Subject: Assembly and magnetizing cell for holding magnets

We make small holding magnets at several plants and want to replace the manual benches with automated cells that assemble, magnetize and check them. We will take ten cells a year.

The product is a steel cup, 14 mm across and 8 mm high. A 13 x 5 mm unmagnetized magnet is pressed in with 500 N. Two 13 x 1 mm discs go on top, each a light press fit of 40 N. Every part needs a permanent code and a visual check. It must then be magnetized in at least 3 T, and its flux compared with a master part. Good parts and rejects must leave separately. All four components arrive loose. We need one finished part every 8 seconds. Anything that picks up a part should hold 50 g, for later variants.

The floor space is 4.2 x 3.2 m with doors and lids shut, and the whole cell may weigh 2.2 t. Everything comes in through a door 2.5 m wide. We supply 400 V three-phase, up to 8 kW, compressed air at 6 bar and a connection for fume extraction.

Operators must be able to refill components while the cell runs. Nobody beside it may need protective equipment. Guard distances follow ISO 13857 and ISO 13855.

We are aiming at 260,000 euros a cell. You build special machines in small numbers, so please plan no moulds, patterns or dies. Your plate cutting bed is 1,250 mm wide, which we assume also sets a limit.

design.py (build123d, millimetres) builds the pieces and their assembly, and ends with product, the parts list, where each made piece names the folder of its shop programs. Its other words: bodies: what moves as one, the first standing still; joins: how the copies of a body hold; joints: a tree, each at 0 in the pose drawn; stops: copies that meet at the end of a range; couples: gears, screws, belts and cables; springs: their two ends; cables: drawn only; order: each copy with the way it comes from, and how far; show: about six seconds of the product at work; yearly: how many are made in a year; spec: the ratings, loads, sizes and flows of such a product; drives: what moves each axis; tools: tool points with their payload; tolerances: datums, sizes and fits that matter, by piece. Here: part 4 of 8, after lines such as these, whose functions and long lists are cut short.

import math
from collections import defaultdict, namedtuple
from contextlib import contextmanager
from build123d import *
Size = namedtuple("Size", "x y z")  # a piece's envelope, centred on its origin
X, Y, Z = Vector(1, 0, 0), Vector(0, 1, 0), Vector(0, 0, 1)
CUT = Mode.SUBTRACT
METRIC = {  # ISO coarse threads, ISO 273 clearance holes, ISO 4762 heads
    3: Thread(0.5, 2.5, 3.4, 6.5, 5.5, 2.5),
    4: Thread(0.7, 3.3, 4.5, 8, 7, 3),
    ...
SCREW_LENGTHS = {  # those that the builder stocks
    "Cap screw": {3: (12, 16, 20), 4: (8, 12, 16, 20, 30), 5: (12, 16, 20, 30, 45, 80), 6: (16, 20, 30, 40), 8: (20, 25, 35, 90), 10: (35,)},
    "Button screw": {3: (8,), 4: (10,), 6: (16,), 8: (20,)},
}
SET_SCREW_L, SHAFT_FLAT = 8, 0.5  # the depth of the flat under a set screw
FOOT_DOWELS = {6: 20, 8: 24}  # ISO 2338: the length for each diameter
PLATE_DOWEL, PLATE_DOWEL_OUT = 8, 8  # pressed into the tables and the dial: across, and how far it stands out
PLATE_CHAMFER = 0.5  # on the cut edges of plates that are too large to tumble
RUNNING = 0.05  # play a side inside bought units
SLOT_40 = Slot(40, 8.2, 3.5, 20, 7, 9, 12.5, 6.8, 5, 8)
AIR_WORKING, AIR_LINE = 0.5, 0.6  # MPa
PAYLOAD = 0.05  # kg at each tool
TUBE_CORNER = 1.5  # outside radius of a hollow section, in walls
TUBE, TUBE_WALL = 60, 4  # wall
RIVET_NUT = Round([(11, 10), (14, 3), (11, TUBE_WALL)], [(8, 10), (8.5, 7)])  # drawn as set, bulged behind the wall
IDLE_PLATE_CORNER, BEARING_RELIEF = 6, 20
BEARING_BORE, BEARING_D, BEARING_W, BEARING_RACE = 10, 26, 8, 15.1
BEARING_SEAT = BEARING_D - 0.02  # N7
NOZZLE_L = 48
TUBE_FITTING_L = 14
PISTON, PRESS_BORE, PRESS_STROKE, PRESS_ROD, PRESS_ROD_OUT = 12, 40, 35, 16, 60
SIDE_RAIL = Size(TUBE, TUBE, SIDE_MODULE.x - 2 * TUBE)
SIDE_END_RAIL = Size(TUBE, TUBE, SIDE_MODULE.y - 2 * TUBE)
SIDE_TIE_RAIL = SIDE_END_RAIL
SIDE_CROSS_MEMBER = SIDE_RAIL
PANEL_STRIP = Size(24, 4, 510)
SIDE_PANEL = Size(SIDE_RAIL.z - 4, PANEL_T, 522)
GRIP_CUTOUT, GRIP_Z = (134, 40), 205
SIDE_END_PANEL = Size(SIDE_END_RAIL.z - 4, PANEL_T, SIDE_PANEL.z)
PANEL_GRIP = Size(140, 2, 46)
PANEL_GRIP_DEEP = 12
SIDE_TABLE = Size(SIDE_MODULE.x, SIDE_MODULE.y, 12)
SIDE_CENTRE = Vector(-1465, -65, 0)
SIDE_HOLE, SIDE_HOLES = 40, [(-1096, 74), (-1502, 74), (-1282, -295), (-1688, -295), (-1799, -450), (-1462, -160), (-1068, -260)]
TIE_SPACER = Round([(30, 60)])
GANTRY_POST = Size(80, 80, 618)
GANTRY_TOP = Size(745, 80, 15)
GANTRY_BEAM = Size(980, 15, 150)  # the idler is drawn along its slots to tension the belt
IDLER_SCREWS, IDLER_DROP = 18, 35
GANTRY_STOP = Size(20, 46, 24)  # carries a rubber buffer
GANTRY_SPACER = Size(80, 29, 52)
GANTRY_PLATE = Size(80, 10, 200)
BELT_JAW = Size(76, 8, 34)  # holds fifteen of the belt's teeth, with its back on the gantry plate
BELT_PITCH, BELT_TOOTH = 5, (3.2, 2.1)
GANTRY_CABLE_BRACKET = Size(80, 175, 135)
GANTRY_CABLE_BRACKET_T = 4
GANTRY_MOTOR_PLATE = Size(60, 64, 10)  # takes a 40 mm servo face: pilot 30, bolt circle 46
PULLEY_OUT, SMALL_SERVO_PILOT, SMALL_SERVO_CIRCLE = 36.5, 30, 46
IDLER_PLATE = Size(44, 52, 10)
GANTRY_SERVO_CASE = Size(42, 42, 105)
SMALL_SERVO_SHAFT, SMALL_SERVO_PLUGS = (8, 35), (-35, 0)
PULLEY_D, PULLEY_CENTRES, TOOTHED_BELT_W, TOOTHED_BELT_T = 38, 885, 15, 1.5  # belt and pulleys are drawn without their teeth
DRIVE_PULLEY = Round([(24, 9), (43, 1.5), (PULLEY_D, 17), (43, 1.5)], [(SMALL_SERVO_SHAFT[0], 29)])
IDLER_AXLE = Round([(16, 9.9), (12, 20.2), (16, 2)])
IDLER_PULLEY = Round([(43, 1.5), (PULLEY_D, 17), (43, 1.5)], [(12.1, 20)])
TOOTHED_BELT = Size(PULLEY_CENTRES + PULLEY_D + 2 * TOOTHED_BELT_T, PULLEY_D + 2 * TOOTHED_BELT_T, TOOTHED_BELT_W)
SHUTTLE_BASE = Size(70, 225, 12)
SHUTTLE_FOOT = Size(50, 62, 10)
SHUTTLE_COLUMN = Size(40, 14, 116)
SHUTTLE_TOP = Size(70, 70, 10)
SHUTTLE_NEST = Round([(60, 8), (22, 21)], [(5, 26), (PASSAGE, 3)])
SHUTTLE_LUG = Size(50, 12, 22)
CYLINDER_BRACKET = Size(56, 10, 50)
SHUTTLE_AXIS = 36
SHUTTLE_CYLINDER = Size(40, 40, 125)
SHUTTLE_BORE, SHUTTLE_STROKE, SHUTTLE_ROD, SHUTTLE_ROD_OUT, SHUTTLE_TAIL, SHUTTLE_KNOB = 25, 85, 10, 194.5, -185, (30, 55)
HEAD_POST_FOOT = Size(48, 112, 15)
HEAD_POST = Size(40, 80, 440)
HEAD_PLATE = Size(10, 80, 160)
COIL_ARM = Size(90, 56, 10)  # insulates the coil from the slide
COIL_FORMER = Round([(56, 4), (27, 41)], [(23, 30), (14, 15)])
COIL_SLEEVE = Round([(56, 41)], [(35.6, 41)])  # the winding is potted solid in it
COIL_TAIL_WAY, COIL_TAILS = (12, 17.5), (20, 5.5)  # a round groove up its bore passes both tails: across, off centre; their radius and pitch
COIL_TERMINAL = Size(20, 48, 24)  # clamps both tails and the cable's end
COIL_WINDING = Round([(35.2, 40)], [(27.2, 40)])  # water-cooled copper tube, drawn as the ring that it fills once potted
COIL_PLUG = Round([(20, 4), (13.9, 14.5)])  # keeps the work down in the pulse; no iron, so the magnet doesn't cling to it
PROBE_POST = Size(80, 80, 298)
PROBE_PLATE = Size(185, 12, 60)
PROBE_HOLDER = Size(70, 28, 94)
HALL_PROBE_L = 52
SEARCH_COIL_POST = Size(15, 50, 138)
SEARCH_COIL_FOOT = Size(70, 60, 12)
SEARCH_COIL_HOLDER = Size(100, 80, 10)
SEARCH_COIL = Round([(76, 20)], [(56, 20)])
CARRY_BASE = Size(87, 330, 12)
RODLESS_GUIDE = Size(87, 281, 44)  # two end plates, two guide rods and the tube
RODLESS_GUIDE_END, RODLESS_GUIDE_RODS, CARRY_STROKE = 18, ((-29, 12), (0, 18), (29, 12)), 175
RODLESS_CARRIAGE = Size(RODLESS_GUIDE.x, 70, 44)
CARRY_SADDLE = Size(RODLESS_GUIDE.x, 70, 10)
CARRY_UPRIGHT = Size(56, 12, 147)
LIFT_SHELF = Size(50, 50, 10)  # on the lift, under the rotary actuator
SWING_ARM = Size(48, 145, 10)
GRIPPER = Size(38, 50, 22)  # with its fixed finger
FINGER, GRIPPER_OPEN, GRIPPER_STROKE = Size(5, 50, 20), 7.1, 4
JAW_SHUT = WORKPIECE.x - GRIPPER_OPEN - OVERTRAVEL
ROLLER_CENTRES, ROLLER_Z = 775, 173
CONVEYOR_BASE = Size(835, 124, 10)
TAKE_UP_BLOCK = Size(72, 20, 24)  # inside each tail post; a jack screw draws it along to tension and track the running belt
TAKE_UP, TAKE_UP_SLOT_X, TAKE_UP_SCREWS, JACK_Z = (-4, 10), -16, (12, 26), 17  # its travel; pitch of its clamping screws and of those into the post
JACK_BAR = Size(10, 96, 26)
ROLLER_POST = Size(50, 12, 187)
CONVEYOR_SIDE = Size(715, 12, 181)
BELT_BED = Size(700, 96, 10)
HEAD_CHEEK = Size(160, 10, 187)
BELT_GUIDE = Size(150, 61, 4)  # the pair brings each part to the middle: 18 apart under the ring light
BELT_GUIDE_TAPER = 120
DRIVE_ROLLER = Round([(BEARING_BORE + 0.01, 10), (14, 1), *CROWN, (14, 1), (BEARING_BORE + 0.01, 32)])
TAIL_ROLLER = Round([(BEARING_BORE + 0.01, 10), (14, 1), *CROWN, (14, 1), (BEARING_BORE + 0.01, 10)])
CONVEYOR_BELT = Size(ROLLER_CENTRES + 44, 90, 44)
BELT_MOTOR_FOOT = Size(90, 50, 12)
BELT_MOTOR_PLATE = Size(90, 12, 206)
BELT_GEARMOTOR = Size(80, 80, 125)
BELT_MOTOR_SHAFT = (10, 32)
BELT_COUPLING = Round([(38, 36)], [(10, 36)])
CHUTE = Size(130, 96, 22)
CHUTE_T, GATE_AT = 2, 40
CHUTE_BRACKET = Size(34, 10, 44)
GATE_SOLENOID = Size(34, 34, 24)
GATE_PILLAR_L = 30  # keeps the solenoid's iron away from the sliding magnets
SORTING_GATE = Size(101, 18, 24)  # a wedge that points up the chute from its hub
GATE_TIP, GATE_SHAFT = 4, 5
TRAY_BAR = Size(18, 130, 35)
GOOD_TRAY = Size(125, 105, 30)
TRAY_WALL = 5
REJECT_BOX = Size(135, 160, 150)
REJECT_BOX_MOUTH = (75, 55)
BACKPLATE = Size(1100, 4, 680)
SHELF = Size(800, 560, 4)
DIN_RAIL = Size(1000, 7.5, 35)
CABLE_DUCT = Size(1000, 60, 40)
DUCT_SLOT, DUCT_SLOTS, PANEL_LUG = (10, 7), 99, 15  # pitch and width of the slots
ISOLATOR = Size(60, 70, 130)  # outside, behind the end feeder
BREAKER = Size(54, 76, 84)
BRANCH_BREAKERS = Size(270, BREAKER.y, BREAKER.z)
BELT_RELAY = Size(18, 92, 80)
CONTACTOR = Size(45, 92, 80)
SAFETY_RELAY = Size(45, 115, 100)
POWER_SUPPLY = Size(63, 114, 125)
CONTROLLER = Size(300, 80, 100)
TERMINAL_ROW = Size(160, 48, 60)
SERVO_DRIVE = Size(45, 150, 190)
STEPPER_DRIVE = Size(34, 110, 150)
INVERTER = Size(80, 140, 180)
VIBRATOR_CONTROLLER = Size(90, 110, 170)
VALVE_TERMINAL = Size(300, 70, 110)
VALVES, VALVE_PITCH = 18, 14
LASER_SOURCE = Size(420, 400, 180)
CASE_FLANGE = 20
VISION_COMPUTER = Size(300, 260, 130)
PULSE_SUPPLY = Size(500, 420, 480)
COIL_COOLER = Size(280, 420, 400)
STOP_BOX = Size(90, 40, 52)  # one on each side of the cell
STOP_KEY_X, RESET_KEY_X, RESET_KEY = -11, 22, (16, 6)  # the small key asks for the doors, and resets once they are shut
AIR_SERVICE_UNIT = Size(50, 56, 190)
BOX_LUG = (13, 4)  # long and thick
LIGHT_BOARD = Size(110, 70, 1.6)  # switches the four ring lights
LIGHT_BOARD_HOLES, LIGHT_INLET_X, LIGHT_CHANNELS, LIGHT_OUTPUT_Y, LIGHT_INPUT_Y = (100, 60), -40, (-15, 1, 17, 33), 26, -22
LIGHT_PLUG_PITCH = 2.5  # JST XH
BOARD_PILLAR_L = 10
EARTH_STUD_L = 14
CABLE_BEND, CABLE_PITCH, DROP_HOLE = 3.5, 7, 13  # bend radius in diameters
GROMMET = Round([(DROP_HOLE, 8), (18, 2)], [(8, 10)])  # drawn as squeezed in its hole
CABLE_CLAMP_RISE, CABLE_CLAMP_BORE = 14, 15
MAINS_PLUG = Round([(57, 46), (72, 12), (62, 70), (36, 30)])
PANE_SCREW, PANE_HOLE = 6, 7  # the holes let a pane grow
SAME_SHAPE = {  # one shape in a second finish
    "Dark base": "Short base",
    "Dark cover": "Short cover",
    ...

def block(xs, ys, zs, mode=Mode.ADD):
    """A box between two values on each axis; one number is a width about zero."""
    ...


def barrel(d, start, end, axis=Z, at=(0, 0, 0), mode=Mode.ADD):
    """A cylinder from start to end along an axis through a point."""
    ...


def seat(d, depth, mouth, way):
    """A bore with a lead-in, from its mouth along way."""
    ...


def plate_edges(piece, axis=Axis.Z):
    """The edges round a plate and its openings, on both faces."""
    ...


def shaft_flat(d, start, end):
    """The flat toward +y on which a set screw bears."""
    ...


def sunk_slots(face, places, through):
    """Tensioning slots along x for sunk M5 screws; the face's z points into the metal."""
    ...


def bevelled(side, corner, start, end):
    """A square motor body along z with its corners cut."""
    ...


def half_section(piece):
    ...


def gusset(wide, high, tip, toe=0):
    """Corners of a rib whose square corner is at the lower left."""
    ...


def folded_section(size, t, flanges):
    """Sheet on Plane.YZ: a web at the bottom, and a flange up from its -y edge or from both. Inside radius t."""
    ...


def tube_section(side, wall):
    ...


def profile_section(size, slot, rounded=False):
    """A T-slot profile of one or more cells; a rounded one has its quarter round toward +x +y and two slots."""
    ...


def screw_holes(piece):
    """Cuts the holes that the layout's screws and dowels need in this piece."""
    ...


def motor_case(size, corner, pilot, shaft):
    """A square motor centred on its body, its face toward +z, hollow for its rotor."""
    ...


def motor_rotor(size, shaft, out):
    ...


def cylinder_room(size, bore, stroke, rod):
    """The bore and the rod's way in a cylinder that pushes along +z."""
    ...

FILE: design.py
def make_side_rail():
    with BuildPart() as piece:
        extrude(tube_section(TUBE, TUBE_WALL), amount=SIDE_RAIL.z / 2, both=True)
    return piece.part


def make_side_end_rail():
    with BuildPart() as piece:
        extrude(tube_section(TUBE, TUBE_WALL), amount=SIDE_END_RAIL.z / 2, both=True)
        screw_holes("Side end rail")
    return piece.part


def make_side_button_rail():
    with BuildPart() as piece:
        extrude(tube_section(TUBE, TUBE_WALL), amount=SIDE_END_RAIL.z / 2, both=True)
        screw_holes("Side button rail")
    return piece.part


def make_side_tie_rail():
    with BuildPart() as piece:
        extrude(tube_section(TUBE, TUBE_WALL), amount=SIDE_TIE_RAIL.z / 2, both=True)
        screw_holes("Side tie rail")
    return piece.part


def make_side_cross_member():
    with BuildPart() as piece:
        extrude(tube_section(TUBE, TUBE_WALL), amount=SIDE_CROSS_MEMBER.z / 2, both=True)
        screw_holes("Side cross member")
    return piece.part


def make_panel_strip():
    with BuildPart() as piece:
        Box(*PANEL_STRIP)
        screw_holes("Panel strip")
    return piece.part


def make_side_panel():
    with BuildPart() as piece:
        with BuildSketch(Plane.XZ):
            Rectangle(SIDE_PANEL.x, SIDE_PANEL.z)
            with Locations((0, GRIP_Z)):
                SlotOverall(*GRIP_CUTOUT, mode=CUT)
        extrude(amount=SIDE_PANEL.y / 2, both=True)
        screw_holes("Side panel")
    return piece.part


def make_side_end_panel():
    with BuildPart() as piece:
        with BuildSketch(Plane.XZ):
            Rectangle(SIDE_END_PANEL.x, SIDE_END_PANEL.z)
            with Locations((0, GRIP_Z)):
                SlotOverall(*GRIP_CUTOUT, mode=CUT)
        extrude(amount=SIDE_END_PANEL.y / 2, both=True)
        screw_holes("Side end panel")
    return piece.part


def make_panel_grip():
    with BuildPart() as piece:
        with BuildSketch(Plane.XZ):
            SlotOverall(PANEL_GRIP.x, PANEL_GRIP.z)
        extrude(amount=PANEL_GRIP.y / 2, both=True)
        with BuildSketch(Plane.XZ):
            SlotOverall(*GRIP_CUTOUT)
        extrude(amount=-PANEL_GRIP_DEEP)
        with BuildSketch(Plane.XZ.offset(PANEL_GRIP.y)):
            SlotOverall(GRIP_CUTOUT[0] - 5, GRIP_CUTOUT[1] - 5)
        extrude(amount=-PANEL_GRIP_DEEP, mode=CUT)
    return piece.part


def make_side_table():
    with BuildPart() as piece:
        with BuildSketch():
            RectangleRounded(SIDE_TABLE.x, SIDE_TABLE.y, TUBE_CORNER * TUBE_WALL)
            with Locations(-SIDE_CENTRE), Locations(*SIDE_HOLES):
                Circle(SIDE_HOLE / 2, mode=CUT)
        extrude(amount=SIDE_TABLE.z / 2, both=True)
        chamfer(plate_edges(piece), PLATE_CHAMFER)
        screw_holes("Side table")
    return piece.part


def make_tie_spacer():
    with BuildPart() as piece:
        with BuildSketch(Plane.XZ):
            Polygon(*half_section(TIE_SPACER), align=None)
        revolve(axis=Axis.Z)
        screw_holes("Tie spacer")
    return piece.part


# ==== Gantry


def make_gantry_post():
    with BuildPart() as piece:
        extrude(profile_section(GANTRY_POST, SLOT_40), amount=GANTRY_POST.z / 2, both=True)
        screw_holes("Gantry post")
    return piece.part


def make_gantry_top():
    with BuildPart() as piece:
        Box(*GANTRY_TOP)
        screw_holes("Gantry top")
    return piece.part


def make_gantry_beam():
    with BuildPart() as piece:
        Box(*GANTRY_BEAM)
        sunk_slots(Plane((0, -GANTRY_BEAM.y / 2, 0), X, Y), [spot + ((GANTRY_BEAM.x - IDLER_PLATE.x) / 2,
            IDLER_DROP) for spot in row(X * IDLER_SCREWS)], GANTRY_BEAM.y)
        screw_holes("Gantry beam")
    return piece.part


def make_gantry_stop():
    with BuildPart() as piece:
        Box(*GANTRY_STOP)
        screw_holes("Gantry stop")
    return piece.part


def make_gantry_spacer():
    with BuildPart() as piece:
        Box(*GANTRY_SPACER)
        screw_holes("Gantry spacer")
    return piece.part


def make_gantry_plate():
    with BuildPart() as piece:
        Box(*GANTRY_PLATE)
        screw_holes("Gantry plate")
    return piece.part


def make_belt_jaw():
    with BuildPart() as piece:
        Box(*BELT_JAW)
        block(BELT_JAW.x, (BELT_JAW.y / 2 - TOOTHED_BELT_T, BELT_JAW.y / 2), TOOTHED_BELT_W + 1, CUT)
        with GridLocations(BELT_PITCH, 0, 15, 1):
            block(BELT_TOOTH[0], (BELT_JAW.y / 2 - TOOTHED_BELT_T - BELT_TOOTH[1], BELT_JAW.y / 2), TOOTHED_BELT_W + 1, CUT)
        screw_holes("Belt jaw")
    return piece.part


def make_gantry_cable_bracket():
    with BuildPart() as piece:
        extrude(folded_section(GANTRY_CABLE_BRACKET, GANTRY_CABLE_BRACKET_T, 1), amount=GANTRY_CABLE_BRACKET.x / 2, both=True)
        screw_holes("Gantry cable bracket")
    return piece.part


def make_gantry_motor_plate():
    with BuildPart() as piece:
        with BuildSketch() as outline:
            Rectangle(GANTRY_MOTOR_PLATE.x, GANTRY_MOTOR_PLATE.y)
            fillet(outline.vertices().group_by(Axis.Y)[-1], 8)
        extrude(amount=GANTRY_MOTOR_PLATE.z / 2, both=True)
        seat(SMALL_SERVO_PILOT, GANTRY_MOTOR_PLATE.z, (0, PULLEY_OUT - GANTRY_MOTOR_PLATE.y / 2, -GANTRY_MOTOR_PLATE.z / 2), Z)
        screw_holes("Gantry motor plate")
    return piece.part


def make_idler_plate():
    with BuildPart() as piece:
        with BuildSketch() as outline:
            Rectangle(IDLER_PLATE.x, IDLER_PLATE.y)
            fillet(outline.vertices().group_by(Axis.Y)[-1], 8)
        extrude(amount=IDLER_PLATE.z / 2, both=True)
        screw_holes("Idler plate")
    return piece.part


def make_gantry_servo_case():
    with BuildPart() as piece:
        motor_case(GANTRY_SERVO_CASE, 3, (SMALL_SERVO_PILOT, 2.5), SMALL_SERVO_SHAFT[0])
        for z in SMALL_SERVO_PLUGS:
            barrel(13, GANTRY_SERVO_CASE.x / 2 - 2, GANTRY_SERVO_CASE.x / 2 + 20, X, (0, 0, z))
        screw_holes("Gantry servo case")
    return piece.part


def make_gantry_servo_rotor():
    with BuildPart() as piece:
        motor_rotor(GANTRY_SERVO_CASE, *SMALL_SERVO_SHAFT)
        shaft_flat(SMALL_SERVO_SHAFT[0], GANTRY_SERVO_CASE.z / 2 + 6, GANTRY_SERVO_CASE.z)
    return piece.part


def make_drive_pulley():
    with BuildPart() as piece:
        with BuildSketch(Plane.XZ):
            Polygon(*half_section(DRIVE_PULLEY), align=None)
        revolve(axis=Axis.Z)
        screw_holes("Drive pulley")
    return piece.part


def make_idler_axle():
    with BuildPart() as piece:
        with BuildSketch(Plane.XZ):
            Polygon(*half_section(IDLER_AXLE), align=None)
        revolve(axis=Axis.Z)
        screw_holes("Idler axle")
    return piece.part


def make_idler_pulley():
    with BuildPart() as piece:
        with BuildSketch(Plane.XZ):
            Polygon(*half_section(IDLER_PULLEY), align=None)
        revolve(axis=Axis.Z)
    return piece.part


def make_toothed_belt():
    with BuildPart() as piece:
        with BuildSketch():
            SlotCenterToCenter(PULLEY_CENTRES, TOOTHED_BELT.y)
            SlotCenterToCenter(PULLEY_CENTRES, PULLEY_D, mode=CUT)
        extrude(amount=TOOTHED_BELT.z / 2, both=True)
    return piece.part


# ==== Magnetizing lanes


def make_shuttle_base():
    with BuildPart() as piece:
        Box(*SHUTTLE_BASE)
        screw_holes("Shuttle base")
    return piece.part


def make_shuttle_foot():
    with BuildPart() as piece:
        Box(*SHUTTLE_FOOT)
        screw_holes("Shuttle foot")
    return piece.part


def make_shuttle_column():
    with BuildPart() as piece:
        Box(*SHUTTLE_COLUMN)
        screw_holes("Shuttle column")
    return piece.part


def make_shuttle_top():
    with BuildPart() as piece:
        with BuildSketch():
            RectangleRounded(SHUTTLE_TOP.x, SHUTTLE_TOP.y, 5)
        extrude(amount=SHUTTLE_TOP.z / 2, both=True)
        screw_holes("Shuttle top")
    return piece.part


def make_shuttle_nest():
    with BuildPart() as piece:
        with BuildSketch(Plane.XZ):
            Polygon(*half_section(SHUTTLE_NEST), align=None)
        revolve(axis=Axis.Z)
        screw_holes("Shuttle nest")
    return piece.part


def make_shuttle_lug():
    with BuildPart() as piece:
        Box(*SHUTTLE_LUG)
        screw_holes("Shuttle lug")
    return piece.part


def make_cylinder_bracket():
    with BuildPart() as piece:
        with BuildSketch(Plane.XZ):
            Rectangle(CYLINDER_BRACKET.x, CYLINDER_BRACKET.z)
            with Locations((0, SHUTTLE_AXIS - SHUTTLE_BASE.z - CYLINDER_BRACKET.z / 2)):
                Circle(7, mode=CUT)
        extrude(amount=CYLINDER_BRACKET.y / 2, both=True)
        screw_holes("Cylinder bracket")
    return piece.part


def make_shuttle_cylinder():
    with BuildPart() as piece:
        bevelled(SHUTTLE_CYLINDER.x, 3, -SHUTTLE_CYLINDER.z / 2, SHUTTLE_CYLINDER.z / 2)
        with PolarLocations(SHUTTLE_CYLINDER.x / 2, 4), GridLocations(0, 16, 1, 2):
            Box(5, 4, SHUTTLE_CYLINDER.z, mode=CUT)
        cylinder_room(SHUTTLE_CYLINDER, SHUTTLE_BORE, SHUTTLE_STROKE, SHUTTLE_ROD)
        barrel(SHUTTLE_ROD + 2 * RUNNING, -SHUTTLE_CYLINDER.z, 0, mode=CUT)
        screw_holes("Shuttle cylinder")
    return piece.part


def make_shuttle_piston():
    with BuildPart() as piece:
        front = (SHUTTLE_STROKE + PISTON) / 2
        barrel(SHUTTLE_BORE - 2 * RUNNING, front - PISTON, front)
        barrel(SHUTTLE_ROD, SHUTTLE_TAIL, SHUTTLE_ROD_OUT)
        barrel(8, SHUTTLE_ROD_OUT, SHUTTLE_ROD_OUT + 11)
        barrel(SHUTTLE_KNOB[0], SHUTTLE_TAIL, SHUTTLE_TAIL + SHUTTLE_KNOB[1])
    return piece.part


def make_head_post_foot():
    with BuildPart() as piece:
        Box(*HEAD_POST_FOOT)
        screw_holes("Head post foot")
    return piece.part


def make_head_post():
    with BuildPart() as piece:
        extrude(profile_section(HEAD_POST, SLOT_40), amount=HEAD_POST.z / 2, both=True)
        screw_holes("Head post")
    return piece.part


def make_head_plate():
    with BuildPart() as piece:
        Box(*HEAD_PLATE)
        screw_holes("Head plate")
    return piece.part


def make_coil_arm():
    with BuildPart() as piece:
        with BuildSketch():
            RectangleRounded(COIL_ARM.x, COIL_ARM.y, 8)
        extrude(amount=COIL_ARM.z / 2, both=True)
        screw_holes("Coil arm")
    return piece.part


def make_coil_former():
    with BuildPart() as piece:
        with BuildSketch(Plane.XZ):
            Polygon(*half_section(COIL_FORMER), align=None)
        revolve(axis=Axis.Z)
    return piece.part


def make_coil_sleeve():
    with BuildPart() as piece:
        with BuildSketch(Plane.XZ):
            Polygon(*half_section(COIL_SLEEVE), align=None)
        revolve(axis=Axis.Z)
        with Locations((COIL_TAIL_WAY[1], 0)):
            Hole(COIL_TAIL_WAY[0] / 2)
    return piece.part


def make_coil_terminal():
    with BuildPart() as piece:
        Box(*COIL_TERMINAL)
        barrel(COIL_TERMINAL.x - 2, 0, COIL_TERMINAL.z)
        screw_holes("Coil terminal")
    return piece.part


def make_coil_winding():
    with BuildPart() as piece:
        Cylinder(COIL_WINDING.x / 2, COIL_WINDING.z)
        Hole(COIL_WINDING.inside[0][0] / 2)
    return piece.part


def make_coil_plug():
    with BuildPart() as piece:
        with BuildSketch(Plane.XZ):
            Polygon(*half_section(COIL_PLUG), align=None)
        revolve(axis=Axis.Z)
        screw_holes("Coil plug")
    return piece.part


def make_probe_post():
    with BuildPart() as piece:
        extrude(profile_section(PROBE_POST, SLOT_40), amount=PROBE_POST.z / 2, both=True)
        screw_holes("Probe post")
    return piece.part


def make_probe_plate():
    with BuildPart() as piece:
        Box(*PROBE_PLATE)
        screw_holes("Probe plate")
    return piece.part


def make_probe_holder():
    with BuildPart() as piece:
        with BuildSketch(Plane.XZ):
            Polygon(*[(-x, -z) for x, z in gusset(PROBE_HOLDER.x, PROBE_HOLDER.z, 20, 38)], align=None)
        extrude(amount=PROBE_HOLDER.y / 2, both=True)
        screw_holes("Probe holder")
    return piece.part


def make_hall_probe():
    with BuildPart() as piece:
        barrel(6, -8, 0)
        barrel(8, 0, HALL_PROBE_L)
    return piece.part


def make_search_coil_post():
    with BuildPart() as piece:
        Box(*SEARCH_COIL_POST)
        screw_holes("Search coil post")
    return piece.part


def make_search_coil_foot():
    with BuildPart() as piece:
        Box(*SEARCH_COIL_FOOT)
        screw_holes("Search coil foot")
    return piece.part


def make_search_coil_holder():
    with BuildPart() as piece:
        with BuildSketch() as outline:
            Rectangle(SEARCH_COIL_HOLDER.x, SEARCH_COIL_HOLDER.y)
            chamfer(outline.vertices(), 14)
            with Locations((8, 0)):
                Circle(SEARCH_COIL.inside[0][0] / 2, mode=CUT)
        extrude(amount=SEARCH_COIL_HOLDER.z / 2, both=True)
        screw_holes("Search coil holder")
    return piece.part


def make_search_coil():
    with BuildPart() as piece:
        with BuildSketch(Plane.XZ):
            Polygon(*half_section(SEARCH_COIL), align=None)
        revolve(axis=Axis.Z)
        screw_holes("Search coil")
    return piece.part


def make_carry_base():
    with BuildPart() as piece:
        Box(*CARRY_BASE)
        screw_holes("Carry base")
    return piece.part


def make_rodless_guide():
    with BuildPart() as piece:
        for end in (-1, 1):
            block(RODLESS_GUIDE.x, (end * (RODLESS_GUIDE.y / 2 - RODLESS_GUIDE_END), end * RODLESS_GUIDE.y / 2), RODLESS_GUIDE.z)
        for x, d in RODLESS_GUIDE_RODS:
            barrel(d, -RODLESS_GUIDE.y / 2, RODLESS_GUIDE.y / 2, Y, (x, 0, 0))
        screw_holes("Rodless guide")
    return piece.part


def make_rodless_carriage():
    with BuildPart() as piece:
        Box(*RODLESS_CARRIAGE)
        for x, d in RODLESS_GUIDE_RODS:
            barrel(d + 2 * RUNNING, -RODLESS_CARRIAGE.y, RODLESS_CARRIAGE.y, Y, (x, 0, -2), CUT)
        screw_holes("Rodless carriage")
    return piece.part


def make_carry_saddle():
    with BuildPart() as piece:
        Box(*CARRY_SADDLE)
        screw_holes("Carry saddle")
    return piece.part


def make_carry_upright():
    with BuildPart() as piece:
        Box(*CARRY_UPRIGHT)
        screw_holes("Carry upright")
    return piece.part


def make_lift_shelf():
    with BuildPart() as piece:
        Box(*LIFT_SHELF)
        screw_holes("Lift shelf")
    return piece.part


def make_swing_arm():
    with BuildPart() as piece:
        with BuildSketch() as outline:
            Rectangle(SWING_ARM.x, SWING_ARM.y)
            fillet(outline.vertices().group_by(Axis.Y)[0], 20)
            chamfer(outline.vertices().group_by(Axis.Y)[-1], 8)
        extrude(amount=SWING_ARM.z / 2, both=True)
        screw_holes("Swing arm")
    return piece.part


def make_gripper():
    with BuildPart() as piece:
        Box(*GRIPPER)
        block((-GRIPPER_OPEN - FINGER.x, -GRIPPER_OPEN), (GRIPPER.y / 2, GRIPPER.y / 2 + FINGER.y), (-GRIPPER.z / 2, FINGER.z - GRIPPER.z / 2))
        chamfer(piece.edges().filter_by(Axis.Z).group_by(Axis.Y)[-1], 1.5)
        block((JAW_SHUT - 6, JAW_SHUT + GRIPPER_STROKE + FINGER.x), (GRIPPER.y / 2 - 14, GRIPPER.y / 2 - 4), 14, CUT)
        block((JAW_SHUT, JAW_SHUT + GRIPPER_STROKE + FINGER.x), (GRIPPER.y / 2 - 4, GRIPPER.y / 2), 8, CUT)
        screw_holes("Gripper")
    return piece.part


def make_gripper_jaw():
    with BuildPart() as piece:
        inner, face = JAW_SHUT + GRIPPER_STROKE, GRIPPER.y / 2
        block((inner, inner + FINGER.x), (face + RUNNING, face + FINGER.y), (-GRIPPER.z / 2, FINGER.z - GRIPPER.z / 2))
        block((inner, inner + FINGER.x), (face - 5, face + 1), 8 - 2 * RUNNING)
        block((inner - 6, inner + FINGER.x), (face - 14 + RUNNING, face - 4 - RUNNING), 14 - 2 * RUNNING)
    return piece.part


# ==== Conveyor


def make_conveyor_base():
    with BuildPart() as piece:
        Box(*CONVEYOR_BASE)
        screw_holes("Conveyor base")
    return piece.part


def make_roller_post():
    with BuildPart() as piece:
        Box(*ROLLER_POST)
        mouth = (0, -ROLLER_POST.y / 2, ROLLER_Z - CONVEYOR_BASE.z - ROLLER_POST.z / 2)
        seat(BEARING_SEAT, BEARING_W, mouth, Y)
        barrel(BEARING_RELIEF, 0, ROLLER_POST.y, Y, mouth, CUT)
        screw_holes("Roller post")
    return piece.part


def make_take_up_block():
    with BuildPart() as piece:
        with BuildSketch():
            Rectangle(TAKE_UP_BLOCK.x, TAKE_UP_BLOCK.y)
            with Locations((TAKE_UP_SLOT_X, 0)):
                SlotCenterToCenter(TAKE_UP_SCREWS[0] + TAKE_UP[1] - TAKE_UP[0], METRIC[6].clear, mode=CUT)
        extrude(amount=TAKE_UP_BLOCK.z / 2, both=True)
        screw_holes("Take up block")
    return piece.part


def make_jack_bar():
    with BuildPart() as piece:
        Box(*JACK_BAR)
        screw_holes("Jack bar")
    return piece.part


def make_conveyor_side():
    with BuildPart() as piece:
        Box(*CONVEYOR_SIDE)
        screw_holes("Conveyor side")
    return piece.part


def make_belt_bed():
    with BuildPart() as piece:
        Box(*BELT_BED)
        screw_holes("Belt bed")
    return piece.part


def make_head_cheek():
    with BuildPart() as piece:
        Box(*HEAD_CHEEK)
        screw_holes("Head cheek")
    return piece.part


def make_belt_guide():
    with BuildPart() as piece:
        with BuildSketch():
            Polygon((-BELT_GUIDE.x / 2, BELT_GUIDE.y / 2), (-BELT_GUIDE.x / 2, -BELT_GUIDE.y / 2), (BELT_GUIDE.x / 2 - BELT_GUIDE_TAPER, -BELT_GUIDE.y / 2),
                (BELT_GUIDE.x / 2, BELT_GUIDE.y / 2 - 12), (BELT_GUIDE.x / 2, BELT_GUIDE.y / 2), align=None)
        extrude(amount=BELT_GUIDE.z / 2, both=True)
        screw_holes("Belt guide")
    return piece.part


def make_drive_roller():
    with BuildPart() as piece:
        with BuildSketch(Plane.XZ):
            Polygon(*half_section(DRIVE_ROLLER), align=None)
        revolve(axis=Axis.Z)
    return piece.part


def make_tail_roller():
    with BuildPart() as piece:
        with BuildSketch(Plane.XZ):
            Polygon(*half_section(TAIL_ROLLER), align=None)
        revolve(axis=Axis.Z)
    return piece.part


def make_conveyor_belt():
    with BuildPart() as piece:
        with BuildSketch(Plane.XZ):
            SlotCenterToCenter(ROLLER_CENTRES, CONVEYOR_BELT.z)
            SlotCenterToCenter(ROLLER_CENTRES, DRIVE_ROLLER.x, mode=CUT)
        extrude(amount=CONVEYOR_BELT.y / 2, both=True)
    return piece.part


def make_belt_motor_foot():
    with BuildPart() as piece:
        Box(*BELT_MOTOR_FOOT)
        screw_holes("Belt motor foot")
    return piece.part


def make_belt_motor_plate():
    with BuildPart() as piece:
        with BuildSketch(Plane.XZ):
            Rectangle(BELT_MOTOR_PLATE.x, BELT_MOTOR_PLATE.z)
            with Locations((0, ROLLER_Z - BELT_MOTOR_FOOT.z - BELT_MOTOR_PLATE.z / 2)):
                Circle(22, mode=CUT)
        extrude(amount=BELT_MOTOR_PLATE.y / 2, both=True)
        screw_holes("Belt motor plate")
    return piece.part


def make_belt_gearmotor():
    with BuildPart() as piece:
        motor_case(BELT_GEARMOTOR, 8, (34, 3), BELT_MOTOR_SHAFT[0])
        screw_holes("Belt gearmotor")
    return piece.part


def make_belt_motor_shaft():
    with BuildPart() as piece:
        motor_rotor(BELT_GEARMOTOR, *BELT_MOTOR_SHAFT)
    return piece.part


def make_belt_coupling():
    with BuildPart() as piece:
        with BuildSketch(Plane.XZ):
            Polygon(*half_section(BELT_COUPLING), align=None)
        revolve(axis=Axis.Z)
        screw_holes("Belt coupling")
    return piece.part


def make_chute():
    with BuildPart() as piece:
        extrude(folded_section(CHUTE, CHUTE_T, 2), amount=CHUTE.x / 2, both=True)
        barrel(6, -CHUTE.z, 0, at=(GATE_AT, 0, 0), mode=CUT)
        screw_holes("Chute")
    return piece.part


def make_chute_bracket():
    with BuildPart() as piece:
        Box(*CHUTE_BRACKET)
        screw_holes("Chute bracket")
    return piece.part


def make_gate_solenoid():
    with BuildPart() as piece:
        motor_case(GATE_SOLENOID, 6, (7, 1), GATE_SHAFT)
        screw_holes("Gate solenoid")
    return piece.part


def make_gate_shaft():
    with BuildPart() as piece:
        motor_rotor(GATE_SOLENOID, GATE_SHAFT, GATE_PILLAR_L + 2 * CHUTE_T + SORTING_GATE.z)
        top = piece.part.bounding_box().max.Z
        shaft_flat(GATE_SHAFT, top - 0.75 * SORTING_GATE.z, top)
    return piece.part

def make_sorting_gate():
    with BuildPart() as piece:
        hub, tip = SORTING_GATE.y / 2, GATE_TIP / 2
        pivot, nose = SORTING_GATE.x / 2 - hub, tip - SORTING_GATE.x / 2
        flank = heading(90 + math.degrees(math.asin((hub - tip) / (pivot - nose))))
        half = [(x + r * flank.X, r * flank.Y) for x, r in ((nose, tip), (pivot, hub))]
        with BuildSketch():
            Polygon(*[(x, -y) for x, y in half], *half[::-1], align=None)
            for x, r in ((nose, tip), (pivot, hub)):
                with Locations((x, 0)):
                    Circle(r)
        extrude(amount=SORTING_GATE.z / 2, both=True)
        seat(GATE_SHAFT, SORTING_GATE.z, (pivot, 0, -SORTING_GATE.z / 2), Z)
        screw_holes("Sorting gate")
    return piece.part


def make_tray_bar():
    with BuildPart() as piece:
        Box(*TRAY_BAR)
        screw_holes("Tray bar")
    return piece.part


def make_good_tray():
    with BuildPart() as piece:
        Box(*GOOD_TRAY)
        block(GOOD_TRAY.x - 2 * TRAY_WALL, GOOD_TRAY.y - 2 * TRAY_WALL, (TRAY_WALL - GOOD_TRAY.z / 2, GOOD_TRAY.z), CUT)
        screw_holes("Good tray")
    return piece.part


def make_reject_box():
    with BuildPart() as piece:
        Box(*REJECT_BOX)
        block(REJECT_BOX.x - 2 * TRAY_WALL, (TRAY_WALL - REJECT_BOX.y / 2, REJECT_BOX.y), REJECT_BOX.z - 2 * TRAY_WALL, CUT)
        far = TRAY_WALL - REJECT_BOX.x / 2
        block((far, far + REJECT_BOX_MOUTH[0]), (REJECT_BOX.y / 2 - REJECT_BOX_MOUTH[1], REJECT_BOX.y), (0, REJECT_BOX.z), CUT)
        with BuildSketch(Plane.YZ), Locations((REJECT_BOX.y / 2, TRAY_WALL - REJECT_BOX.z / 2)):  # a sill at the open side
            Polygon((0, 0), (0, 25), (-35, 0), align=None)
        extrude(amount=REJECT_BOX.x / 2 - TRAY_WALL, both=True)
        screw_holes("Reject box")
    return piece.part


# ==== Controls


def make_backplate():
    with BuildPart() as piece:
        Box(*BACKPLATE)
        chamfer(plate_edges(piece, Axis.Y), PLATE_CHAMFER)
        screw_holes("Backplate")
    return piece.part


def make_shelf():
    with BuildPart() as piece:
        Box(*SHELF)
        chamfer(plate_edges(piece), PLATE_CHAMFER)
        screw_holes("Shelf")
    return piece.part


def make_din_rail():
    with BuildPart() as piece:
        block(DIN_RAIL.x, DIN_RAIL.y, 27)
        block(DIN_RAIL.x, (-DIN_RAIL.y / 2, 1 - DIN_RAIL.y / 2), DIN_RAIL.z)
        block(DIN_RAIL.x, (-DIN_RAIL.y, DIN_RAIL.y / 2 - 1), 25, CUT)
        screw_holes("Din rail")
    return piece.part


def make_cable_duct():
    with BuildPart() as piece:
        Box(*CABLE_DUCT)
        block(CABLE_DUCT.x, (-CABLE_DUCT.y, CABLE_DUCT.y / 2 - 2), CABLE_DUCT.z - 4, CUT)
        with Locations((0, -3, 0)), GridLocations(DUCT_SLOT[0], 0, DUCT_SLOTS, 1):
            Box(DUCT_SLOT[1], CABLE_DUCT.y, CABLE_DUCT.z, mode=CUT)
        screw_holes("Cable duct")
    return piece.part


def rail_device(size):
    """A case with terminal steps above and below, and a clip at its back for a 35 mm rail."""
    Box(*size)
    for side in (-1, 1):
        block(size.x, (-size.y, -size.y / 4), (side * 0.3 * size.z, side * size.z), CUT)
    block(size.x, (size.y / 2 - 4, size.y), DIN_RAIL.z, CUT)


def wall_box(size):
    """A closed case with a screw lug above and below; its leads leave through its back."""
    block(size.x, size.y, size.z - 2 * BOX_LUG[0])
    block(size.x, (size.y / 2 - BOX_LUG[1], size.y / 2), size.z)


def make_isolator():
    with BuildPart() as piece:
        wall_box(ISOLATOR)
        with Locations((0, -ISOLATOR.y / 2, 0)):  # the padlock collar and the handle
            barrel(50, -8, 0, Y)
            block(12, (-28, 0), 46)
        screw_holes("Isolator")
    return piece.part


def make_air_service_unit():
    with BuildPart() as piece:
        wall_box(AIR_SERVICE_UNIT)
        for z in row(AIR_SERVICE_UNIT.z / 4, 3):  # shut-off knob, gauge and regulator knob
            barrel(38, -AIR_SERVICE_UNIT.y / 2 - 20, 0, Y, Z * z)
        screw_holes("Air service unit")
    return piece.part


def make_breaker():
    with BuildPart() as piece:
        rail_device(BREAKER)
    return piece.part


def make_branch_breakers():
    with BuildPart() as piece:
        rail_device(BRANCH_BREAKERS)
    return piece.part


def make_contactor():
    with BuildPart() as piece:
        rail_device(CONTACTOR)
    return piece.part


def make_belt_relay():
    with BuildPart() as piece:
        rail_device(BELT_RELAY)
    return piece.part


def make_safety_relay():
    with BuildPart() as piece:
        rail_device(SAFETY_RELAY)
    return piece.part


def make_power_supply():
    with BuildPart() as piece:
        rail_device(POWER_SUPPLY)
    return piece.part


def make_controller():
    with BuildPart() as piece:
        rail_device(CONTROLLER)
    return piece.part


def make_terminal_row():
    with BuildPart() as piece:
        rail_device(TERMINAL_ROW)
    return piece.part


def panel_device(size):
    """A drive with cooling fins and a screw lug above and below."""
    block(size.x, size.y, size.z - 2 * PANEL_LUG)
    block(size.x, (size.y / 2 - 4, size.y / 2), size.z)
    with Locations((size.x / 2, size.y / 5, 0)), GridLocations(0, 10, 1, 5):
        Box(16, 5, size.z - 2 * PANEL_LUG, mode=CUT)


def make_servo_drive():
    with BuildPart() as piece:
        panel_device(SERVO_DRIVE)
        screw_holes("Servo drive")
    return piece.part


def make_stepper_drive():
    with BuildPart() as piece:
        panel_device(STEPPER_DRIVE)
        screw_holes("Stepper drive")
    return piece.part


def make_inverter():
    with BuildPart() as piece:
        panel_device(INVERTER)
        screw_holes("Inverter")
    return piece.part


def make_vibrator_controller():
    with BuildPart() as piece:
        panel_device(VIBRATOR_CONTROLLER)
        screw_holes("Vibrator controller")
    return piece.part


def make_valve_terminal():
    with BuildPart() as piece:
        block(VALVE_TERMINAL.x, (VALVE_TERMINAL.y / 2 - 25, VALVE_TERMINAL.y / 2), VALVE_TERMINAL.z)
        with GridLocations(VALVE_PITCH, 0, VALVES, 1):
            Box(VALVE_PITCH - 2, VALVE_TERMINAL.y, VALVE_TERMINAL.z)
        screw_holes("Valve terminal")
    return piece.part


def floor_case(size):
    """A case with a screw flange at each end and louvres in its front."""
    block(size.x - 2 * CASE_FLANGE, size.y, size.z)
    block(size.x, size.y, (-size.z / 2, 4 - size.z / 2))
    with Locations(*[(0, -size.y / 2, k * size.z / 8) for k in range(-2, 3)]):
        Box(size.x / 2, 6, size.z / 20, mode=CUT)


def make_laser_source():
    with BuildPart() as piece:
        floor_case(LASER_SOURCE)
        screw_holes("Laser source")
    return piece.part


def make_vision_computer():
    with BuildPart() as piece:
        floor_case(VISION_COMPUTER)
        screw_holes("Vision computer")
    return piece.part


def make_pulse_supply():
    with BuildPart() as piece:
        floor_case(PULSE_SUPPLY)
        screw_holes("Pulse supply")
    return piece.part


def make_coil_cooler():
    with BuildPart() as piece:
        floor_case(COIL_COOLER)
        screw_holes("Coil cooler")
    return piece.part


def make_stop_box():
    with BuildPart() as piece:
        block(STOP_BOX.x - 26, STOP_BOX.y, STOP_BOX.z)
        block(STOP_BOX.x, (STOP_BOX.y / 2 - 4, STOP_BOX.y / 2), STOP_BOX.z)
        barrel(22, -STOP_BOX.y / 2 - 14, 0, Y, X * STOP_KEY_X)
        barrel(40, -STOP_BOX.y / 2 - 28, -STOP_BOX.y / 2 - 14, Y, X * STOP_KEY_X)
        barrel(RESET_KEY[0], -STOP_BOX.y / 2 - RESET_KEY[1], 0, Y, X * RESET_KEY_X)
        screw_holes("Stop box")
    return piece.part


def make_light_board():
    with BuildPart() as piece:
        with BuildSketch():
            Rectangle(LIGHT_BOARD.x, LIGHT_BOARD.y)
            with GridLocations(*LIGHT_BOARD_HOLES, 2, 2):
                Circle(1.6, mode=CUT)
        extrude(amount=LIGHT_BOARD.z)
    return piece.part


def make_board_pillar():
    with BuildPart() as piece:
        barrel(5.5, 0, BOARD_PILLAR_L)
        barrel(3, -5, 0)
        barrel(3, BOARD_PILLAR_L - 7, BOARD_PILLAR_L, mode=CUT)
    return piece.part


def make_earth_stud():
    with BuildPart() as piece:
        barrel(6, 0, EARTH_STUD_L)
        barrel(13, 0, 6)
    return piece.part


def make_grommet():
    with BuildPart() as piece:
        with BuildSketch(Plane.XZ):
            Polygon(*half_section(GROMMET), align=None)
        revolve(axis=Axis.Z)
    return piece.part


def make_cable_clamp():
    with BuildPart() as piece:
        barrel(4, -4, 0)
        barrel(10, 0, CABLE_CLAMP_RISE - CABLE_CLAMP_BORE / 2)
        barrel(CABLE_CLAMP_BORE + 3, -3, 3, X, Z * CABLE_CLAMP_RISE)
        barrel(CABLE_CLAMP_BORE, -6, 6, X, Z * (CABLE_CLAMP_RISE - 0.2), CUT)
    return piece.part


def make_mains_plug():
    with BuildPart() as piece:
        with BuildSketch(Plane.XZ):
            Polygon(*half_section(MAINS_PLUG), align=None)
        revolve(axis=Axis.Z)
    return piece.part


# ==== Layout tools. The layout sets each copy in the order of assembly; a screw that it sets makes its own holes.

COPIES = defaultdict(list)
HOLES = defaultdict(dict)
LANES_TAKEN = defaultdict(int)
EARTH_POINTS = []
REAMED_TOGETHER = set()
BODIES = defaultdict(list, frame=[])
FASTENERS, JOINS, JOINTS, STOPS, COUPLES, DRIVES, TOOLS, FLOWS, SPRINGS, CABLES, ORDER = {}, [], [], [], [], [], [], [], [], [], []
ONE = [Vector()]
POINT = Size(0, 0, 0)


class Frame(namedtuple("Frame", "origin x y z")):
    """Axes of a station or a copy; a left-handed one mirrors the layout."""

    def way(self, v):
        return self.x * v.X + self.y * v.Y + self.z * v.Z

    def point(self, p):
        return self.origin + self.way(Vector(p))

    def own(self, v):
        return Vector(v.dot(self.x), v.dot(self.y), v.dot(self.z))

    def moved(self, origin, x=X, z=Z):
        return Frame(self.point(origin), self.way(x), self.way(z.cross(x)), self.way(z))

    def right_handed(self, flip):
        return self if self.x.cross(self.y).dot(self.z) > 0 else self._replace(**{flip: -getattr(self, flip)})


class DrilledHole(namedtuple("DrilledHole", "kind d at way depth through sink sink_depth")):
    """kind: "clear", "tap" or "ream"; at: its mouth, in the piece's coordinates."""

    pilot = property(lambda self: METRIC[self.d].core if self.kind == "tap" else round(self.d - 0.2, 1) if self.kind == "ream" else self.d)
    pilot_depth = property(lambda self: self.depth + (2 * METRIC[self.d].pitch if self.kind == "tap" else 0.5))


class Copy(namedtuple("Copy", "name piece frame size body step")):
    """x, x0, x1 and so on give the middle and the ends of its envelope in the present station."""

    def span(self, axis):
        way = FRAMES[-1].way(axis)
        middle = (self.frame.origin - FRAMES[-1].origin).dot(way)
        half = sum(abs(a * s) for a, s in zip(self.frame.own(way), (self.size.x, self.size.y, self.size.z))) / 2
        return round(middle - half, 4), round(middle + half, 4)

    def spot(self, *point):
        """A point of the piece, in the present station."""
        return FRAMES[-1].own(self.frame.point(point) - FRAMES[-1].origin)

    def __getattr__(self, name):
        if name.rstrip("01") not in AXES:
            raise AttributeError(name)
        ends = self.span(AXES[name[0]])
        return ends[int(name[1])] if name[1:] else sum(ends) / 2


AXES = {"x": X, "y": Y, "z": Z}
FRAMES, BENCHES, MOVING = [Frame(Vector(), X, Y, Z)], [ORDER], ["frame"]


def plain(v, digits=4):
    return [round(c, digits) + 0.0 for c in v]


def heading(angle):
    return Vector(math.cos(math.radians(angle)), math.sin(math.radians(angle)), 0)


def row(pitch, count=2):
    return [pitch * (k - (count - 1) / 2) for k in range(count)]


def grid(a, b):
    return [p + q for p in row(a) for q in row(b)]


def across(copy, axis, edge=10):
    """The pitch of two holes that stand so far from a copy's ends."""
    low, high = copy.span(axis)
    return axis * (high - low - 2 * edge)


def corners(copy, edge=10, a=X, b=Y):
    return grid(across(copy, a, edge), across(copy, b, edge))


def ring(d, count, start=0):
    return [heading(start + 360 * k / count) * (d / 2) for k in range(count)]


@contextmanager
def within(stack, item):
    stack.append(item)
    yield item
    stack.pop()


def station(origin=(0, 0, 0), x=X, z=Z, hand=1):
    """Lays out what follows in other axes; hand=-1 mirrors it across y."""
    frame = FRAMES[-1].moved(origin, x, z)
    return within(FRAMES, frame._replace(y=frame.y * hand))


def unmirrored():
    """For a unit that is the same in a left and a right station."""
    return within(FRAMES, FRAMES[-1].right_handed("y"))


def moving(body):
    return within(MOVING, body)


def step(names, side, travel):
    BENCHES[-1].append({"put": names, "from": plain(FRAMES[-1].way(side), 6), "travel": round(travel)})
    return BENCHES[-1][-1]


def way_in(*moves):
    """The last step comes by these straight moves, listed from its place outward."""
    BENCHES[-1][-1] = {"put": BENCHES[-1][-1]["put"], "path": [plain(FRAMES[-1].way(move)) for move in moves]}


def from_further(by):
    BENCHES[-1][-1]["travel"] += by


@contextmanager
def bench(title, side=Z, travel=60):
    """What follows is built aside, and then brought in from that side as one."""
    with within(BENCHES, []) as steps:
        yield
    name = f"{title} ({steps[0].get('group') or steps[0]['put'][0]})"
    BENCHES[-1].append({"group": name, "steps": steps})
    step(["@" + name], side, travel)


def put(piece, size=POINT, side=Z, turn=(X, Z), flip="x", body=None, travel=None, unit=None, at=(0, 0, 0), **where):
    """Sets a copy by the middle (x) or an end (x0, x1) of its envelope. side: where it comes from; turn: where its x and z point;
    flip: the axis in which it is symmetric, for mirrored stations; unit: the copy that it comes in with."""
    axes = (turn[0], turn[1].cross(turn[0]), turn[1])
    middle = list(Vector(at))
    for key, value in where.items():
        half = sum(abs(a.dot(AXES[key[0]])) * s for a, s in zip(axes, (size.x, size.y, size.z))) / 2
        middle["xyz".index(key[0])] = value + {"": 0, "0": half, "1": -half}[key[1:]]
    name = f"{piece}-{len(COPIES[piece]) + 1}"
    own_step = unit.step if unit else step([], side, travel or 40)
    own_step["put"].append(name)
    copy = Copy(name, piece, FRAMES[-1].moved(middle, *turn).right_handed(flip), size, body or MOVING[-1], own_step)
    COPIES[piece].append(copy)
    BODIES[copy.body].append(name)
    return copy


def along(way):
    """A turn that points a round piece's z along way."""
    return (X if abs(way.X) < 1e-6 else Z), way


def join(a, b, how):
    JOINS.append([a.name, b.name, how])


def drill(copy, kind, d, mouth, way, depth, through=True, sink=0, sink_depth=0):
    at = tuple(plain(copy.frame.own(FRAMES[-1].point(mouth) - copy.frame.origin), 3))
    way = tuple(plain(copy.frame.own(FRAMES[-1].way(way))))
    holes = HOLES[SAME_SHAPE.get(copy.piece, copy.piece)]
    if (tuple(plain(Vector(at) + Vector(way) * depth, 3)), tuple(plain(-Vector(way)))) in holes and through:
        return  # the same hole, from the other side of a copy that is turned over
    if (at, way) not in holes or holes[at, way].depth < depth:
        holes[at, way] = DrilledHole(kind, d, at, way, round(depth, 3), through, sink, sink_depth)


def tap(copy, m, mouth, way, engaged, deep=math.inf):
    """A thread for a screw that goes in so far: blind if the metal is deep enough, else through."""
    pitch = METRIC[m].pitch
    blind = engaged + 4 * pitch + 0.3 * m + 1.5 < deep
    drill(copy, "tap", m, mouth, way, engaged + 2 * pitch if blind else deep, not blind)


def fastener(kind, m, length, points, way, body):
    standard = {"Cap screw": "ISO4762 M", "Button screw": "ISO7380 M", "Set screw": "ISO4026 M", "Dowel": "ISO2338 "}[kind]
    name, first = f"{kind} {standard[8:]}{m}x{length}", None
    FASTENERS[name] = {"bought": f"{standard}{m}x{length}"}
    for p in points:
        first = put(name, side=way, turn=along(way), at=p, body=body, travel=length + 10, unit=first)


def contact(upper, lower, way, where):
    """The way from lower to upper across the face where their envelopes meet, and the middle of that face."""
    if way is None:
        way = next(w for w in (Z, -Z, Y, -Y, X, -X) if abs(upper.span(w)[0] - lower.span(w)[1]) < 0.01)
    middle = []
    for name, axis in AXES.items():
        (a0, a1), (b0, b1) = upper.span(axis), lower.span(axis)
        shared = upper.span(way)[0] * way.dot(axis) if way.dot(axis) else (max(a0, b0) + min(a1, b1)) / 2
        middle.append(where.get(name, shared))
    return way, Vector(*middle)


def bolt(m, upper, lower, pattern=ONE, way=None, sunk=0, grip=None, deep=None, reach=None, wall=None, slot=None, past=(), button=False, slotted=False,
    bite=1.5, hole=None, **where):
    """Screws through upper, and what lies past it, into lower. sunk: counterbored, flush or so deep; grip, deep: the two thicknesses, if not
    the envelopes'; reach: the most that a blind thread takes; wall: lower is a tube or sheet; slot: (series, its way) for hammer nuts;
    bite: thread engaged, in diameters; hole: in upper, if wider than usual. A wall that is thinner than the screw is thick gets rivet nuts."""
    way, middle = contact(past[-1] if past else upper, lower, way, where)
    level, thread = middle.dot(way), METRIC[m]
    grip = grip or upper.span(way)[1] - level
    deep = wall or deep or level - lower.span(way)[0]
    sink = m + 0.5 if sunk is True else sunk
    clamped = grip - sink
    most = reach or (slot[0].deep - 0.5 if slot else math.inf if wall else deep)
    kind = "Button screw" if button else "Cap screw"
    fitting = [n for n in SCREW_LENGTHS[kind][m] if 0 < n - clamped <= most + 1e-6]
    riveted = bool(wall) and wall < m
    length = next((n for n in fitting if n - clamped >= (RIVET_NUT.z - 2 if riveted else wall or bite * m) - 1e-6), fitting[-1])
    cover = past[-1] if past else upper
    for p in (middle + offset for offset in pattern):
        packed = sum(c.span(way)[1] - c.span(way)[0] for c in past)
        if not slotted:
            drill(upper, "clear", hole or thread.clear, p + way * grip, -way, grip - packed, True, thread.sink if sink else 0, sink)
        for c in past:
            low, high = c.span(way)
            drill(c, "clear", thread.clear, p + way * (high - level), -way, high - low)
        if slot:
            nut = put(f"Hammer nut M{m}", side=way, turn=(slot[1].cross(way), way), at=p - way * slot[0].lip, body=upper.body, travel=15)
            nut.step["turn"] = {"at": plain(FRAMES[-1].point(p)), "axis": plain(FRAMES[-1].way(way)), "angle": 90}
        elif riveted:
            drill(lower, "clear", RIVET_NUT.outside[0][0], p, -way, wall)
            join(put("Rivet nut", side=way, turn=along(way), at=p - way * (RIVET_NUT.z / 2), travel=25), lower, "crimp")
        else:
            tap(lower, m, p, -way, length - clamped, math.inf if reach else deep)
        if slot or riveted:  # the nut goes in before what covers it
            BENCHES[-1].insert(next(k for k, s in enumerate(BENCHES[-1]) if repr(cover.name) in repr(s)), BENCHES[-1].pop())
    fastener(kind, m, length, [middle + offset + way * clamped for offset in pattern], way, lower.body)


def pane_screws(sheet, lower, pattern=ONE, way=-Y, **more):
    """Screws that clamp polycarbonate: they go in dry and snug, as liquid locker would crack it."""
    bolt(PANE_SCREW, sheet, lower, pattern, way, button=True, hole=PANE_HOLE, **more)


def table_under(point):
    for plate in (c for name in ("Front table", "Rear table", "Side table") for c in COPIES[name]):
        spot = plate.frame.own(FRAMES[-1].point(point) - plate.frame.origin)
        if abs(spot.X) < plate.size.x / 2 and abs(spot.Y) < plate.size.y / 2:
            return plate


def anchor(m, foot, pattern, **more):
    """Screws a foot down to whichever table plate lies under each hole."""
    middle = Vector(more.pop("x", foot.x), more.pop("y", foot.y), 0)
    for offset in pattern:
        bolt(m, foot, table_under(middle + offset), [offset], Z, x=middle.X, y=middle.Y, z=0, **more)


def dowel(d, length, upper, lower, pattern, deep=None, way=None, grip=None, **where):
    """Dowels, half in each piece and tight in the lower one; the two are reamed together once they are in line.
    grip, deep: the two thicknesses, if not the envelopes'."""
    way, middle = contact(upper, lower, way, where)
    level = middle.dot(way)
    grip, deep = grip or upper.span(way)[1] - level, deep or level - lower.span(way)[0]
    blind = deep > length / 2 + 2 * d
    REAMED_TOGETHER.add((upper.piece, lower.piece))
    for p in (middle + offset for offset in pattern):
        drill(upper, "ream", d, p + way * grip, -way, grip)
        drill(lower, "ream", d, p, -way, length / 2 + 1 if blind else deep, not blind)
    fastener("Dowel", d, length, [middle + offset - way * (length / 2) for offset in pattern], way, lower.body)
    for pin in COPIES[f"Dowel {d}x{length}"][-len(pattern):]:
        join(pin, lower, "press")


def locate(d, foot, pattern, **more):
    """Dowels a foot to the table, after its tool has been set true to a nest."""
    middle = Vector(more.pop("x", foot.x), more.pop("y", foot.y), 0)
    for offset in pattern:
        dowel(d, FOOT_DOWELS[d], foot, table_under(middle + offset), [offset], way=Z, x=middle.X, y=middle.Y, z=0, **more)


def standing_pins(d, length, host, points, out, deep):
    """Dowels that stand so far out of a face, for another piece to bear on."""
    for p in points:
        drill(host, "ream", d, p, -Z, deep)
    fastener("Dowel", d, length, [p + Z * (out - length) for p in points], Z, host.body)
    for pin in COPIES[f"Dowel {d}x{length}"][-len(points):]:
        join(pin, host, "press")


def plate_dowels(plate, points):
    """Dowels that are pressed into a plate's underside on the bench, and slide into what it is lowered on."""
    length = FOOT_DOWELS[PLATE_DOWEL]
    for p in points:
        drill(plate, "ream", PLATE_DOWEL, p + Z * plate.size.z, -Z, plate.size.z)
    fastener("Dowel", PLATE_DOWEL, length, [p + Z * (length - PLATE_DOWEL_OUT) for p in points], -Z, plate.body)
    for pin in COPIES[f"Dowel {PLATE_DOWEL}x{length}"][-len(points):]:
        join(pin, plate, "press")


def set_screw(m, hub, tip, way, wall):
    """A set screw through a hub's wall, its tip on the shaft."""
    drill(hub, "tap", m, Vector(tip) + way * wall, -way, wall + m / 4)
    fastener("Set screw", m, SET_SCREW_L, [Vector(tip) + way * SET_SCREW_L], way, hub.body)


def screw_in(piece, m, engaged, host, mouth, way, deep=math.inf, turn=None):
    """A bought part with a threaded stud below its origin, standing on its host along way."""
    tap(host, m, mouth, -way, engaged, deep)
    return put(piece, side=way, turn=turn or along(way), at=mouth, body=host.body, travel=engaged + 10)


def end_screw(bar, slot, way, pattern=ONE):
    """Button screws in a profile's tapped end, their heads standing off to slide into another profile's slot."""
    end = Vector(bar.x, bar.y, bar.z) + way * (bar.size.z / 2)
    length = next(n for n in SCREW_LENGTHS["Button screw"][slot.screw] if n >= slot.lip + 2 * slot.screw)
    for offset in pattern:
        tap(bar, slot.screw, end + offset, -way, length - slot.lip)
    fastener("Button screw", slot.screw, length, [end + offset + way * slot.lip for offset in pattern], way, bar.body)


def key_hole(post, bar, slot, way, pattern=ONE):
    """The holes through a post by which the key reaches a bar's end screws."""
    low, high = post.span(way)
    for offset in pattern:
        mouth = Vector(bar.x, bar.y, bar.z) + way * (bar.size.z / 2 + high - low) + offset
        drill(post, "clear", slot.screw - 1, mouth, -way, high - low)


def joint(name, kind, at, axis, span=None, on=None, **more):
    """A joint that moves the body of its own name."""
    entry = {"name": name, "type": kind, "on": on or MOVING[-1], "moves": name, "at": plain(FRAMES[-1].point(at)),
        "axis": plain(FRAMES[-1].way(axis), 6)}
    JOINTS.append({**entry, **({"range": list(span)} if span else {}), **more})


def stop(name, at, a, b):
    STOPS.append({"joint": name, "at": at, "between": [a.name, b.name]})


def drive(name, fixed, turning, rated, peak, speed, **more):
    DRIVES.append({"joint": name, "by": [fixed.name, turning.name], "rated": rated, "peak": peak, "speed": speed, **more})


def air_drive(name, body, piston, area, span, speed=300):
    """A cylinder's force at working and at line pressure, and its end stops."""
    # The force is the push; the rod makes the return up to a quarter weaker
    drive(name, body, piston, math.floor(area * AIR_WORKING), math.floor(area * AIR_LINE), speed)
    for end in span:
        stop(name, end, piston, body)


def tool(copy, at):
    TOOLS.append({"on": copy.name, "at": plain(FRAMES[-1].point(at)), "payload_kg": PAYLOAD})


def suction(fitting, nozzle):
    """The vacuum's way from a pad to its tube."""
    mouths = nozzle.frame.point((0, 0, NOZZLE_L - 2)), fitting.frame.point((0, 0, TUBE_FITTING_L - 2))
    FLOWS.append({"of": "air", "bar": 0.6, "in": plain(mouths[0]), "out": plain(mouths[1]), "bore": 1.5})  # 0.6 bar under the air's pressure


def copies(piece, shape):
    return [Location(Plane(c.frame.origin, c.frame.x, c.frame.z)) * shape for c in COPIES[piece]]


# ==== Cables and air tubes: all of them, and the small holes that take them through the tables


def corners_of(*way):
    """(body, point) of each corner of a cable; a body's name says what carries the points after it."""
    body, found = MOVING[-1], []
    for item in way:
        if isinstance(item, str):
            body = item
        else:
            found.append((body, FRAMES[-1].point(item)))
    return found


def lead(kind, source, *way):
    """The start of a cable, from its device on; source names what feeds it."""
    return kind, source, corners_of(*way)


def lay(kind, way):
    """Rounds a cable's corners. Between two bodies it hangs in a free loop."""
    through, way = [], [corner for corner, after in zip(way, [*way[1:], None]) if corner != after]
    for k, (body, point) in enumerate(way):
        legs = [(way[j][1] - point) * (j - k) for j in (k - 1, k + 1) if 0 <= j < len(way) and way[j][0] == body]
        ways = [leg.normalized() for leg in legs]
        if len(legs) == 1:
            through.append((body, point, ways[0]))
        elif (angle := ways[0].get_angle(ways[1])) > 1:
            cut = min(max(CABLE_BEND * math.tan(math.radians(angle / 2)), 1) * kind.d, *(0.49 * leg.length for leg in legs))
            through += [(body, point + w * (side * cut), w) for side, w in zip((-1, 1), ways)]
    for aside in row(X * LIGHT_PLUG_PITCH + (Y + Z) * kind.d, kind.cores):
        CABLES.append({"d":kind.d,"finish":kind.finish,"through":[[body, plain(point + aside, 1), plain(w, 3)] for body, point, w in through]})


def next_lane(name, count):
    """Counts the cables that share a way, so that they lie side by side."""
    LANES_TAKEN[name] += 1
    return (LANES_TAKEN[name] - 1) % count


def terminal(device, duct, y, z):
    """From inside a duct through one of its slots to the next free terminal of a device."""
    if device.piece == "Light board":  # the lights, then the supply, then the controller's outputs
        middles = [x + LIGHT_PLUG_PITCH / 2 for x in LIGHT_CHANNELS]
        plugs = [*((x, LIGHT_OUTPUT_Y) for x in (*middles, LIGHT_INLET_X - LIGHT_PLUG_PITCH / 2)), *((x, LIGHT_INPUT_Y) for x in middles)]
        plug = device.spot(*plugs[next_lane(device.name, len(plugs))], 2 * LIGHT_BOARD.z)
        x = round(plug.X / DUCT_SLOT[0]) * DUCT_SLOT[0]
        return [(x, y, z), (x, y, duct.z0 - 20), (plug.X, y, plug.Z), tuple(plug)]
    slots = [x for x in row(DUCT_SLOT[0], DUCT_SLOTS) if abs(x - device.x) <= max(device.size.x / 2 - 4, DUCT_SLOT[0])]
    x = slots[next_lane(device.name, len(slots))]
    half = device.size.z / 2 - PANEL_LUG * (device.size.z >= STEPPER_DRIVE.z)
    return [(x, y, z), (x, y, device.z + math.copysign(half, duct.z - device.z))]


def duct_lane(device):
    return COPIES["Backplate"][0].y0 - CABLE_PITCH * (7 if device.piece == "Light board" else 2 + next_lane("duct", 6))
